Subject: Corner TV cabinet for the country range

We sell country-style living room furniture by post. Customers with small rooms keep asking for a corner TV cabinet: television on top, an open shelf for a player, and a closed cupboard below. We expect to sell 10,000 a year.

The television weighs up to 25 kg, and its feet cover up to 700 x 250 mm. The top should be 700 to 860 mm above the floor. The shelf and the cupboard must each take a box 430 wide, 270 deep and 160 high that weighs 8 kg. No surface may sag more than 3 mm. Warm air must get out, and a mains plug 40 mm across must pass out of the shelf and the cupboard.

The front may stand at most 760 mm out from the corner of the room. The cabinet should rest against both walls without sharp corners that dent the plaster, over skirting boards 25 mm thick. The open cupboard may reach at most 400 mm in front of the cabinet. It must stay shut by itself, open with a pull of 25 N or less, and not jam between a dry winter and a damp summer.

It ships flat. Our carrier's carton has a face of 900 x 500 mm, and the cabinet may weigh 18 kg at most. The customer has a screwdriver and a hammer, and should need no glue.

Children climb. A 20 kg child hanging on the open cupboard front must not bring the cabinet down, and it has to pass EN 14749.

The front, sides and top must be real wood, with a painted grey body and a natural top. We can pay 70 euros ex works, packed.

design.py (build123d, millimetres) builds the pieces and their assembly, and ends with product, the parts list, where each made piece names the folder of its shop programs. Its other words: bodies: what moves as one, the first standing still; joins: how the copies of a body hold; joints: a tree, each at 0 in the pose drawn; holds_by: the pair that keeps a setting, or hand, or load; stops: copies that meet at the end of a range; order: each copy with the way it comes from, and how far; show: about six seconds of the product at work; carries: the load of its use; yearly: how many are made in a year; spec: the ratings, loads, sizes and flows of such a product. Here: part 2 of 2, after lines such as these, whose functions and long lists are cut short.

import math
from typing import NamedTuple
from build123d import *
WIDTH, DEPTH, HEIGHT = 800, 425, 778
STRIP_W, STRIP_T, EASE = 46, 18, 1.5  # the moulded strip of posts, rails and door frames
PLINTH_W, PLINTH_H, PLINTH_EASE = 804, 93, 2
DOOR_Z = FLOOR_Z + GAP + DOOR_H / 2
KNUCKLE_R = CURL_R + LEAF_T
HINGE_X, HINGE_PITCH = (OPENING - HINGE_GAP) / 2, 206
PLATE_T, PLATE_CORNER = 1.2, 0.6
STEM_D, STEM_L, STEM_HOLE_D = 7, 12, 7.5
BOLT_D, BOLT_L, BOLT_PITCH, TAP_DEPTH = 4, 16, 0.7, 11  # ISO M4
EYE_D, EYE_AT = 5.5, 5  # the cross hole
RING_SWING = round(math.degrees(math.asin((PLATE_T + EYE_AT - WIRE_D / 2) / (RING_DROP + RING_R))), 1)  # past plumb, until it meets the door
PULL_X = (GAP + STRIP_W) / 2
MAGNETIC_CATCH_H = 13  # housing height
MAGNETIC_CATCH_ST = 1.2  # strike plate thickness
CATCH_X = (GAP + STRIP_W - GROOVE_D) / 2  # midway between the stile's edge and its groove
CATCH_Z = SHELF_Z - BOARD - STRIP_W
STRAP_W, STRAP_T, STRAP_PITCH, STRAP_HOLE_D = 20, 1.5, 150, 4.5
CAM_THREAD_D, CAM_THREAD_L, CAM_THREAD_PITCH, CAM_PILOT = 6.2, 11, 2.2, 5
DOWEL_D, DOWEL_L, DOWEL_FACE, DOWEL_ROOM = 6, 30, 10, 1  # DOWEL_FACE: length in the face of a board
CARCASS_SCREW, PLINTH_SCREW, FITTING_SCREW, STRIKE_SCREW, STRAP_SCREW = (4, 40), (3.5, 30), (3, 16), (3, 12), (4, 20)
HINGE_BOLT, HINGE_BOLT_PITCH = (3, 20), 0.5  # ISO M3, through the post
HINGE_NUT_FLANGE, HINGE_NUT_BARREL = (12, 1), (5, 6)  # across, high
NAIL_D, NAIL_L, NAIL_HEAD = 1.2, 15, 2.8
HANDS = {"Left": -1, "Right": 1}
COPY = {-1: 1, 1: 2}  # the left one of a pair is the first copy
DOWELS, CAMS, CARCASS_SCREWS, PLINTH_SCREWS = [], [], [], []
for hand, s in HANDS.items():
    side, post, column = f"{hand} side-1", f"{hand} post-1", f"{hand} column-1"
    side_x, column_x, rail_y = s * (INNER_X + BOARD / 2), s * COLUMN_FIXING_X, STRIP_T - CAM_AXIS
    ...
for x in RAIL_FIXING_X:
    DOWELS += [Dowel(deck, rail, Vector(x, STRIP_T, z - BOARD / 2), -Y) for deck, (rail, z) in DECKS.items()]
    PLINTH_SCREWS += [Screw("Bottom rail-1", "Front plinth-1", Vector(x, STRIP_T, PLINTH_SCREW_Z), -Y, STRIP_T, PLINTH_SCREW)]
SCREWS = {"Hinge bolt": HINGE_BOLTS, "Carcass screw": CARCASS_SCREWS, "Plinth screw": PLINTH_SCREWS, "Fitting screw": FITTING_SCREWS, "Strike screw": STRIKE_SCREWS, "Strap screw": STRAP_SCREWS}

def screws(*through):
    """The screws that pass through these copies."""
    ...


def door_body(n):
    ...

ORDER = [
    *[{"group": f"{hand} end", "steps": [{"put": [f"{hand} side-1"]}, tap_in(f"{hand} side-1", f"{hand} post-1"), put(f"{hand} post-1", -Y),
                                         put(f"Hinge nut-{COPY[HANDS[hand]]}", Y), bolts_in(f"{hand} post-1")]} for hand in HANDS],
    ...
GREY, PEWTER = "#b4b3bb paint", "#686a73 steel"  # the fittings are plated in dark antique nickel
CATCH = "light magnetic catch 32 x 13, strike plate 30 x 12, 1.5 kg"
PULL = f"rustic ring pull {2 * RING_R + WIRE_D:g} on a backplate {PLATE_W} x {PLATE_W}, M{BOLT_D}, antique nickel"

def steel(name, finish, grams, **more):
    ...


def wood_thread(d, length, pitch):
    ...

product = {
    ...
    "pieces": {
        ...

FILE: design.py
        "Pull post": steel(PULL, PEWTER, 7, threads=[{"male": False, "d": BOLT_D, "pitch": BOLT_PITCH, "from": [0, 0, -STEM_L], "to": [0, 0, TAP_DEPTH - STEM_L]}]),
        "Pull bolt": {"bought": f"ISO7045 M{BOLT_D}x{BOLT_L}"},
        **{name: steel("large or penny washer ISO7093 M4, 12 x 1, zinc steel", "zinc steel", 0.77) for name in ("Pull washer", "Strap washer")},
        "Catch housing": {"bought": CATCH, "material": "abs", "finish": "white plastic", "grams": 2.0},
        "Catch magnet": {"bought": CATCH, "material": "ferrite magnet between mild steel poles", "finish": "zinc steel", "grams": 5.5},
        "Catch strike": steel(CATCH, "zinc steel", 3.2),
        "Dowel": {"bought": f"wood dowel {DOWEL_D} x {DOWEL_L}, beech, fluted", "material": "beech", "finish": "beech", "grams": 0.56},
        "Cam": {"bought": "cabinet cam fitting 15 x 12, board 16, for bolt 24 or 34, zinc", "material": "zinc", "finish": "zinc", "grams": 7.4},
        "Cam bolt": steel("cam connector bolt 34, wood thread, 5 mm hole, for 15 mm cam", "zinc steel", 8.7, threads=wood_thread(CAM_THREAD_D, CAM_THREAD_L, CAM_THREAD_PITCH)),
        "Wall strap": {"bought": f"furniture anti-tip strap {STRAP_W} x {STRAP_T}, holes {STRAP_PITCH} apart, 500 N, bagged with a wall screw and plug",
                       "material": "nylon webbing", "finish": "black fabric", "grams": 4},
        **{name: {"bought": "WOOD {}x{}".format(*SCREWS[name][0].size)} for name in ("Carcass screw", "Plinth screw", "Strike screw")},
        "Fitting screw": steel("round-head wood screw {} x {}, cross recess".format(*FITTING_SCREW), "blackened steel", 0.9, threads=wood_thread(*FITTING_SCREW, 1.35)),
        "Strap screw": steel("pan-head wood screw {} x {}, cross recess".format(*STRAP_SCREW), "zinc steel", 2.2, threads=wood_thread(*STRAP_SCREW, 1.8)),
        "Hinge bolt": steel("round-head machine screw M{} x {}, class 4.8, cross recess".format(*HINGE_BOLT), "blackened steel", 1.2,
                            threads=[{"male": True, "d": HINGE_BOLT[0], "pitch": HINGE_BOLT_PITCH, "from": [0, 0, -HINGE_BOLT[1]], "to": [0, 0, 0]}]),
        "Hinge nut": steel(f"tee nut M{HINGE_BOLT[0]}, flange {HINGE_NUT_FLANGE[0]}, barrel {HINGE_NUT_BARREL[0]} x {HINGE_NUT_BARREL[1]}", "zinc steel", 1.4,
                           threads=[{"male": False, "d": HINGE_BOLT[0], "pitch": HINGE_BOLT_PITCH, "from": [0, 0, -HINGE_NUT_BARREL[1]], "to": [0, 0, HINGE_NUT_FLANGE[1]]}]),
        "Nail": {"bought": f"nail {NAIL_D} x {NAIL_L}, flat head {NAIL_HEAD}, steel", "material": "mild steel wire", "finish": "bright steel", "grams": 0.14},
    },
    "bodies": {"carcass": ["Top-1"], "left door": door_body(1), "right door": door_body(2), "left ring": ["Pull ring-1"], "right ring": ["Pull ring-2"],
               "left magnet": ["Catch magnet-1"], "right magnet": ["Catch magnet-2"]},
    "joins": [
        *[[f"Dowel-{n}", d.into, "glue"] for n, d in enumerate(DOWELS, 1)],
        *[[f"Dowel-{n}", d.other, "glue"] for n, d in enumerate(DOWELS, 1) if "side" in d.into and "post" in d.other],
        *[[f"{hand} post-1", f"{hand} side-1", "glue"] for hand in HANDS],
        *[[f"Hinge nut-{COPY[s]}", f"{hand} post-1", "glue"] for hand, s in HANDS.items()],  # so that the bolt can't push it out
        *[[f"Door rail-{k}", f"{stile}-{(k + 1) // 2}", "glue"] for k in (1, 2, 3, 4) for stile in ("Hinge stile", "Pull stile")],
    ],
    "joints": [joint for hand, s in (("left", -1), ("right", 1)) for joint in (
        {"name": f"{hand} door", "type": "hinge", "on": "carcass", "moves": f"{hand} door", "at": [s * HINGE_X, -KNUCKLE_R, DOOR_Z], "axis": [0, 0, s],
         "range": [0, 180], "holds_by": [f"Catch magnet-{COPY[s]}", f"Catch strike-{COPY[s]}"]},
        {"name": f"{hand} ring", "type": "hinge", "on": f"{hand} door", "moves": f"{hand} ring", "at": [s * PULL_X, -PLATE_T - EYE_AT, DOOR_Z], "axis": [-1, 0, 0],
         "range": [-RING_SWING, 180 + RING_SWING], "holds_by": "hand"},
        {"name": f"{hand} magnet", "type": "slide", "on": "carcass", "moves": f"{hand} magnet", "axis": [0, 1, 0], "range": [0, 0.6],  # it floats in its housing
         "at": [s * CATCH_X, STRIP_T + MAGNETIC_CATCH_ST, CATCH_Z - MAGNETIC_CATCH_H / 2]})],
    "stops": [stop for hand, n in (("left", 1), ("right", 2)) for stop in (
        {"joint": f"{hand} door", "at": 0, "between": [f"Pull stile-{n}", "Catch block-1"]},
        {"joint": f"{hand} door", "at": 180, "between": [screws(f"Door leaf-{2 * n}")[1][0], screws(f"Post leaf-{2 * n}")[2][0]]})],  # the screw heads meet
    "order": ORDER,
    "show": [
        {"move": {"left ring": 75, "right ring": 75}, "seconds": 0.7},
        {"move": {"left door": 115, "right door": 115}, "seconds": 2},
        {"move": {"left ring": 0, "right ring": 0}, "seconds": 0.8},
        {"move": {"left door": 0}, "seconds": 1.3},
        {"move": {"right door": 0}, "seconds": 1.3},
    ],

    "carries": [{"on": ["Top-1"], "newtons": 300}, {"on": ["Shelf-1"], "newtons": 90}, {"on": ["Floor-1"], "newtons": 90}],
    "spec": {"size": [PLINTH_W, DEPTH, HEIGHT], "grams": 16000},
}
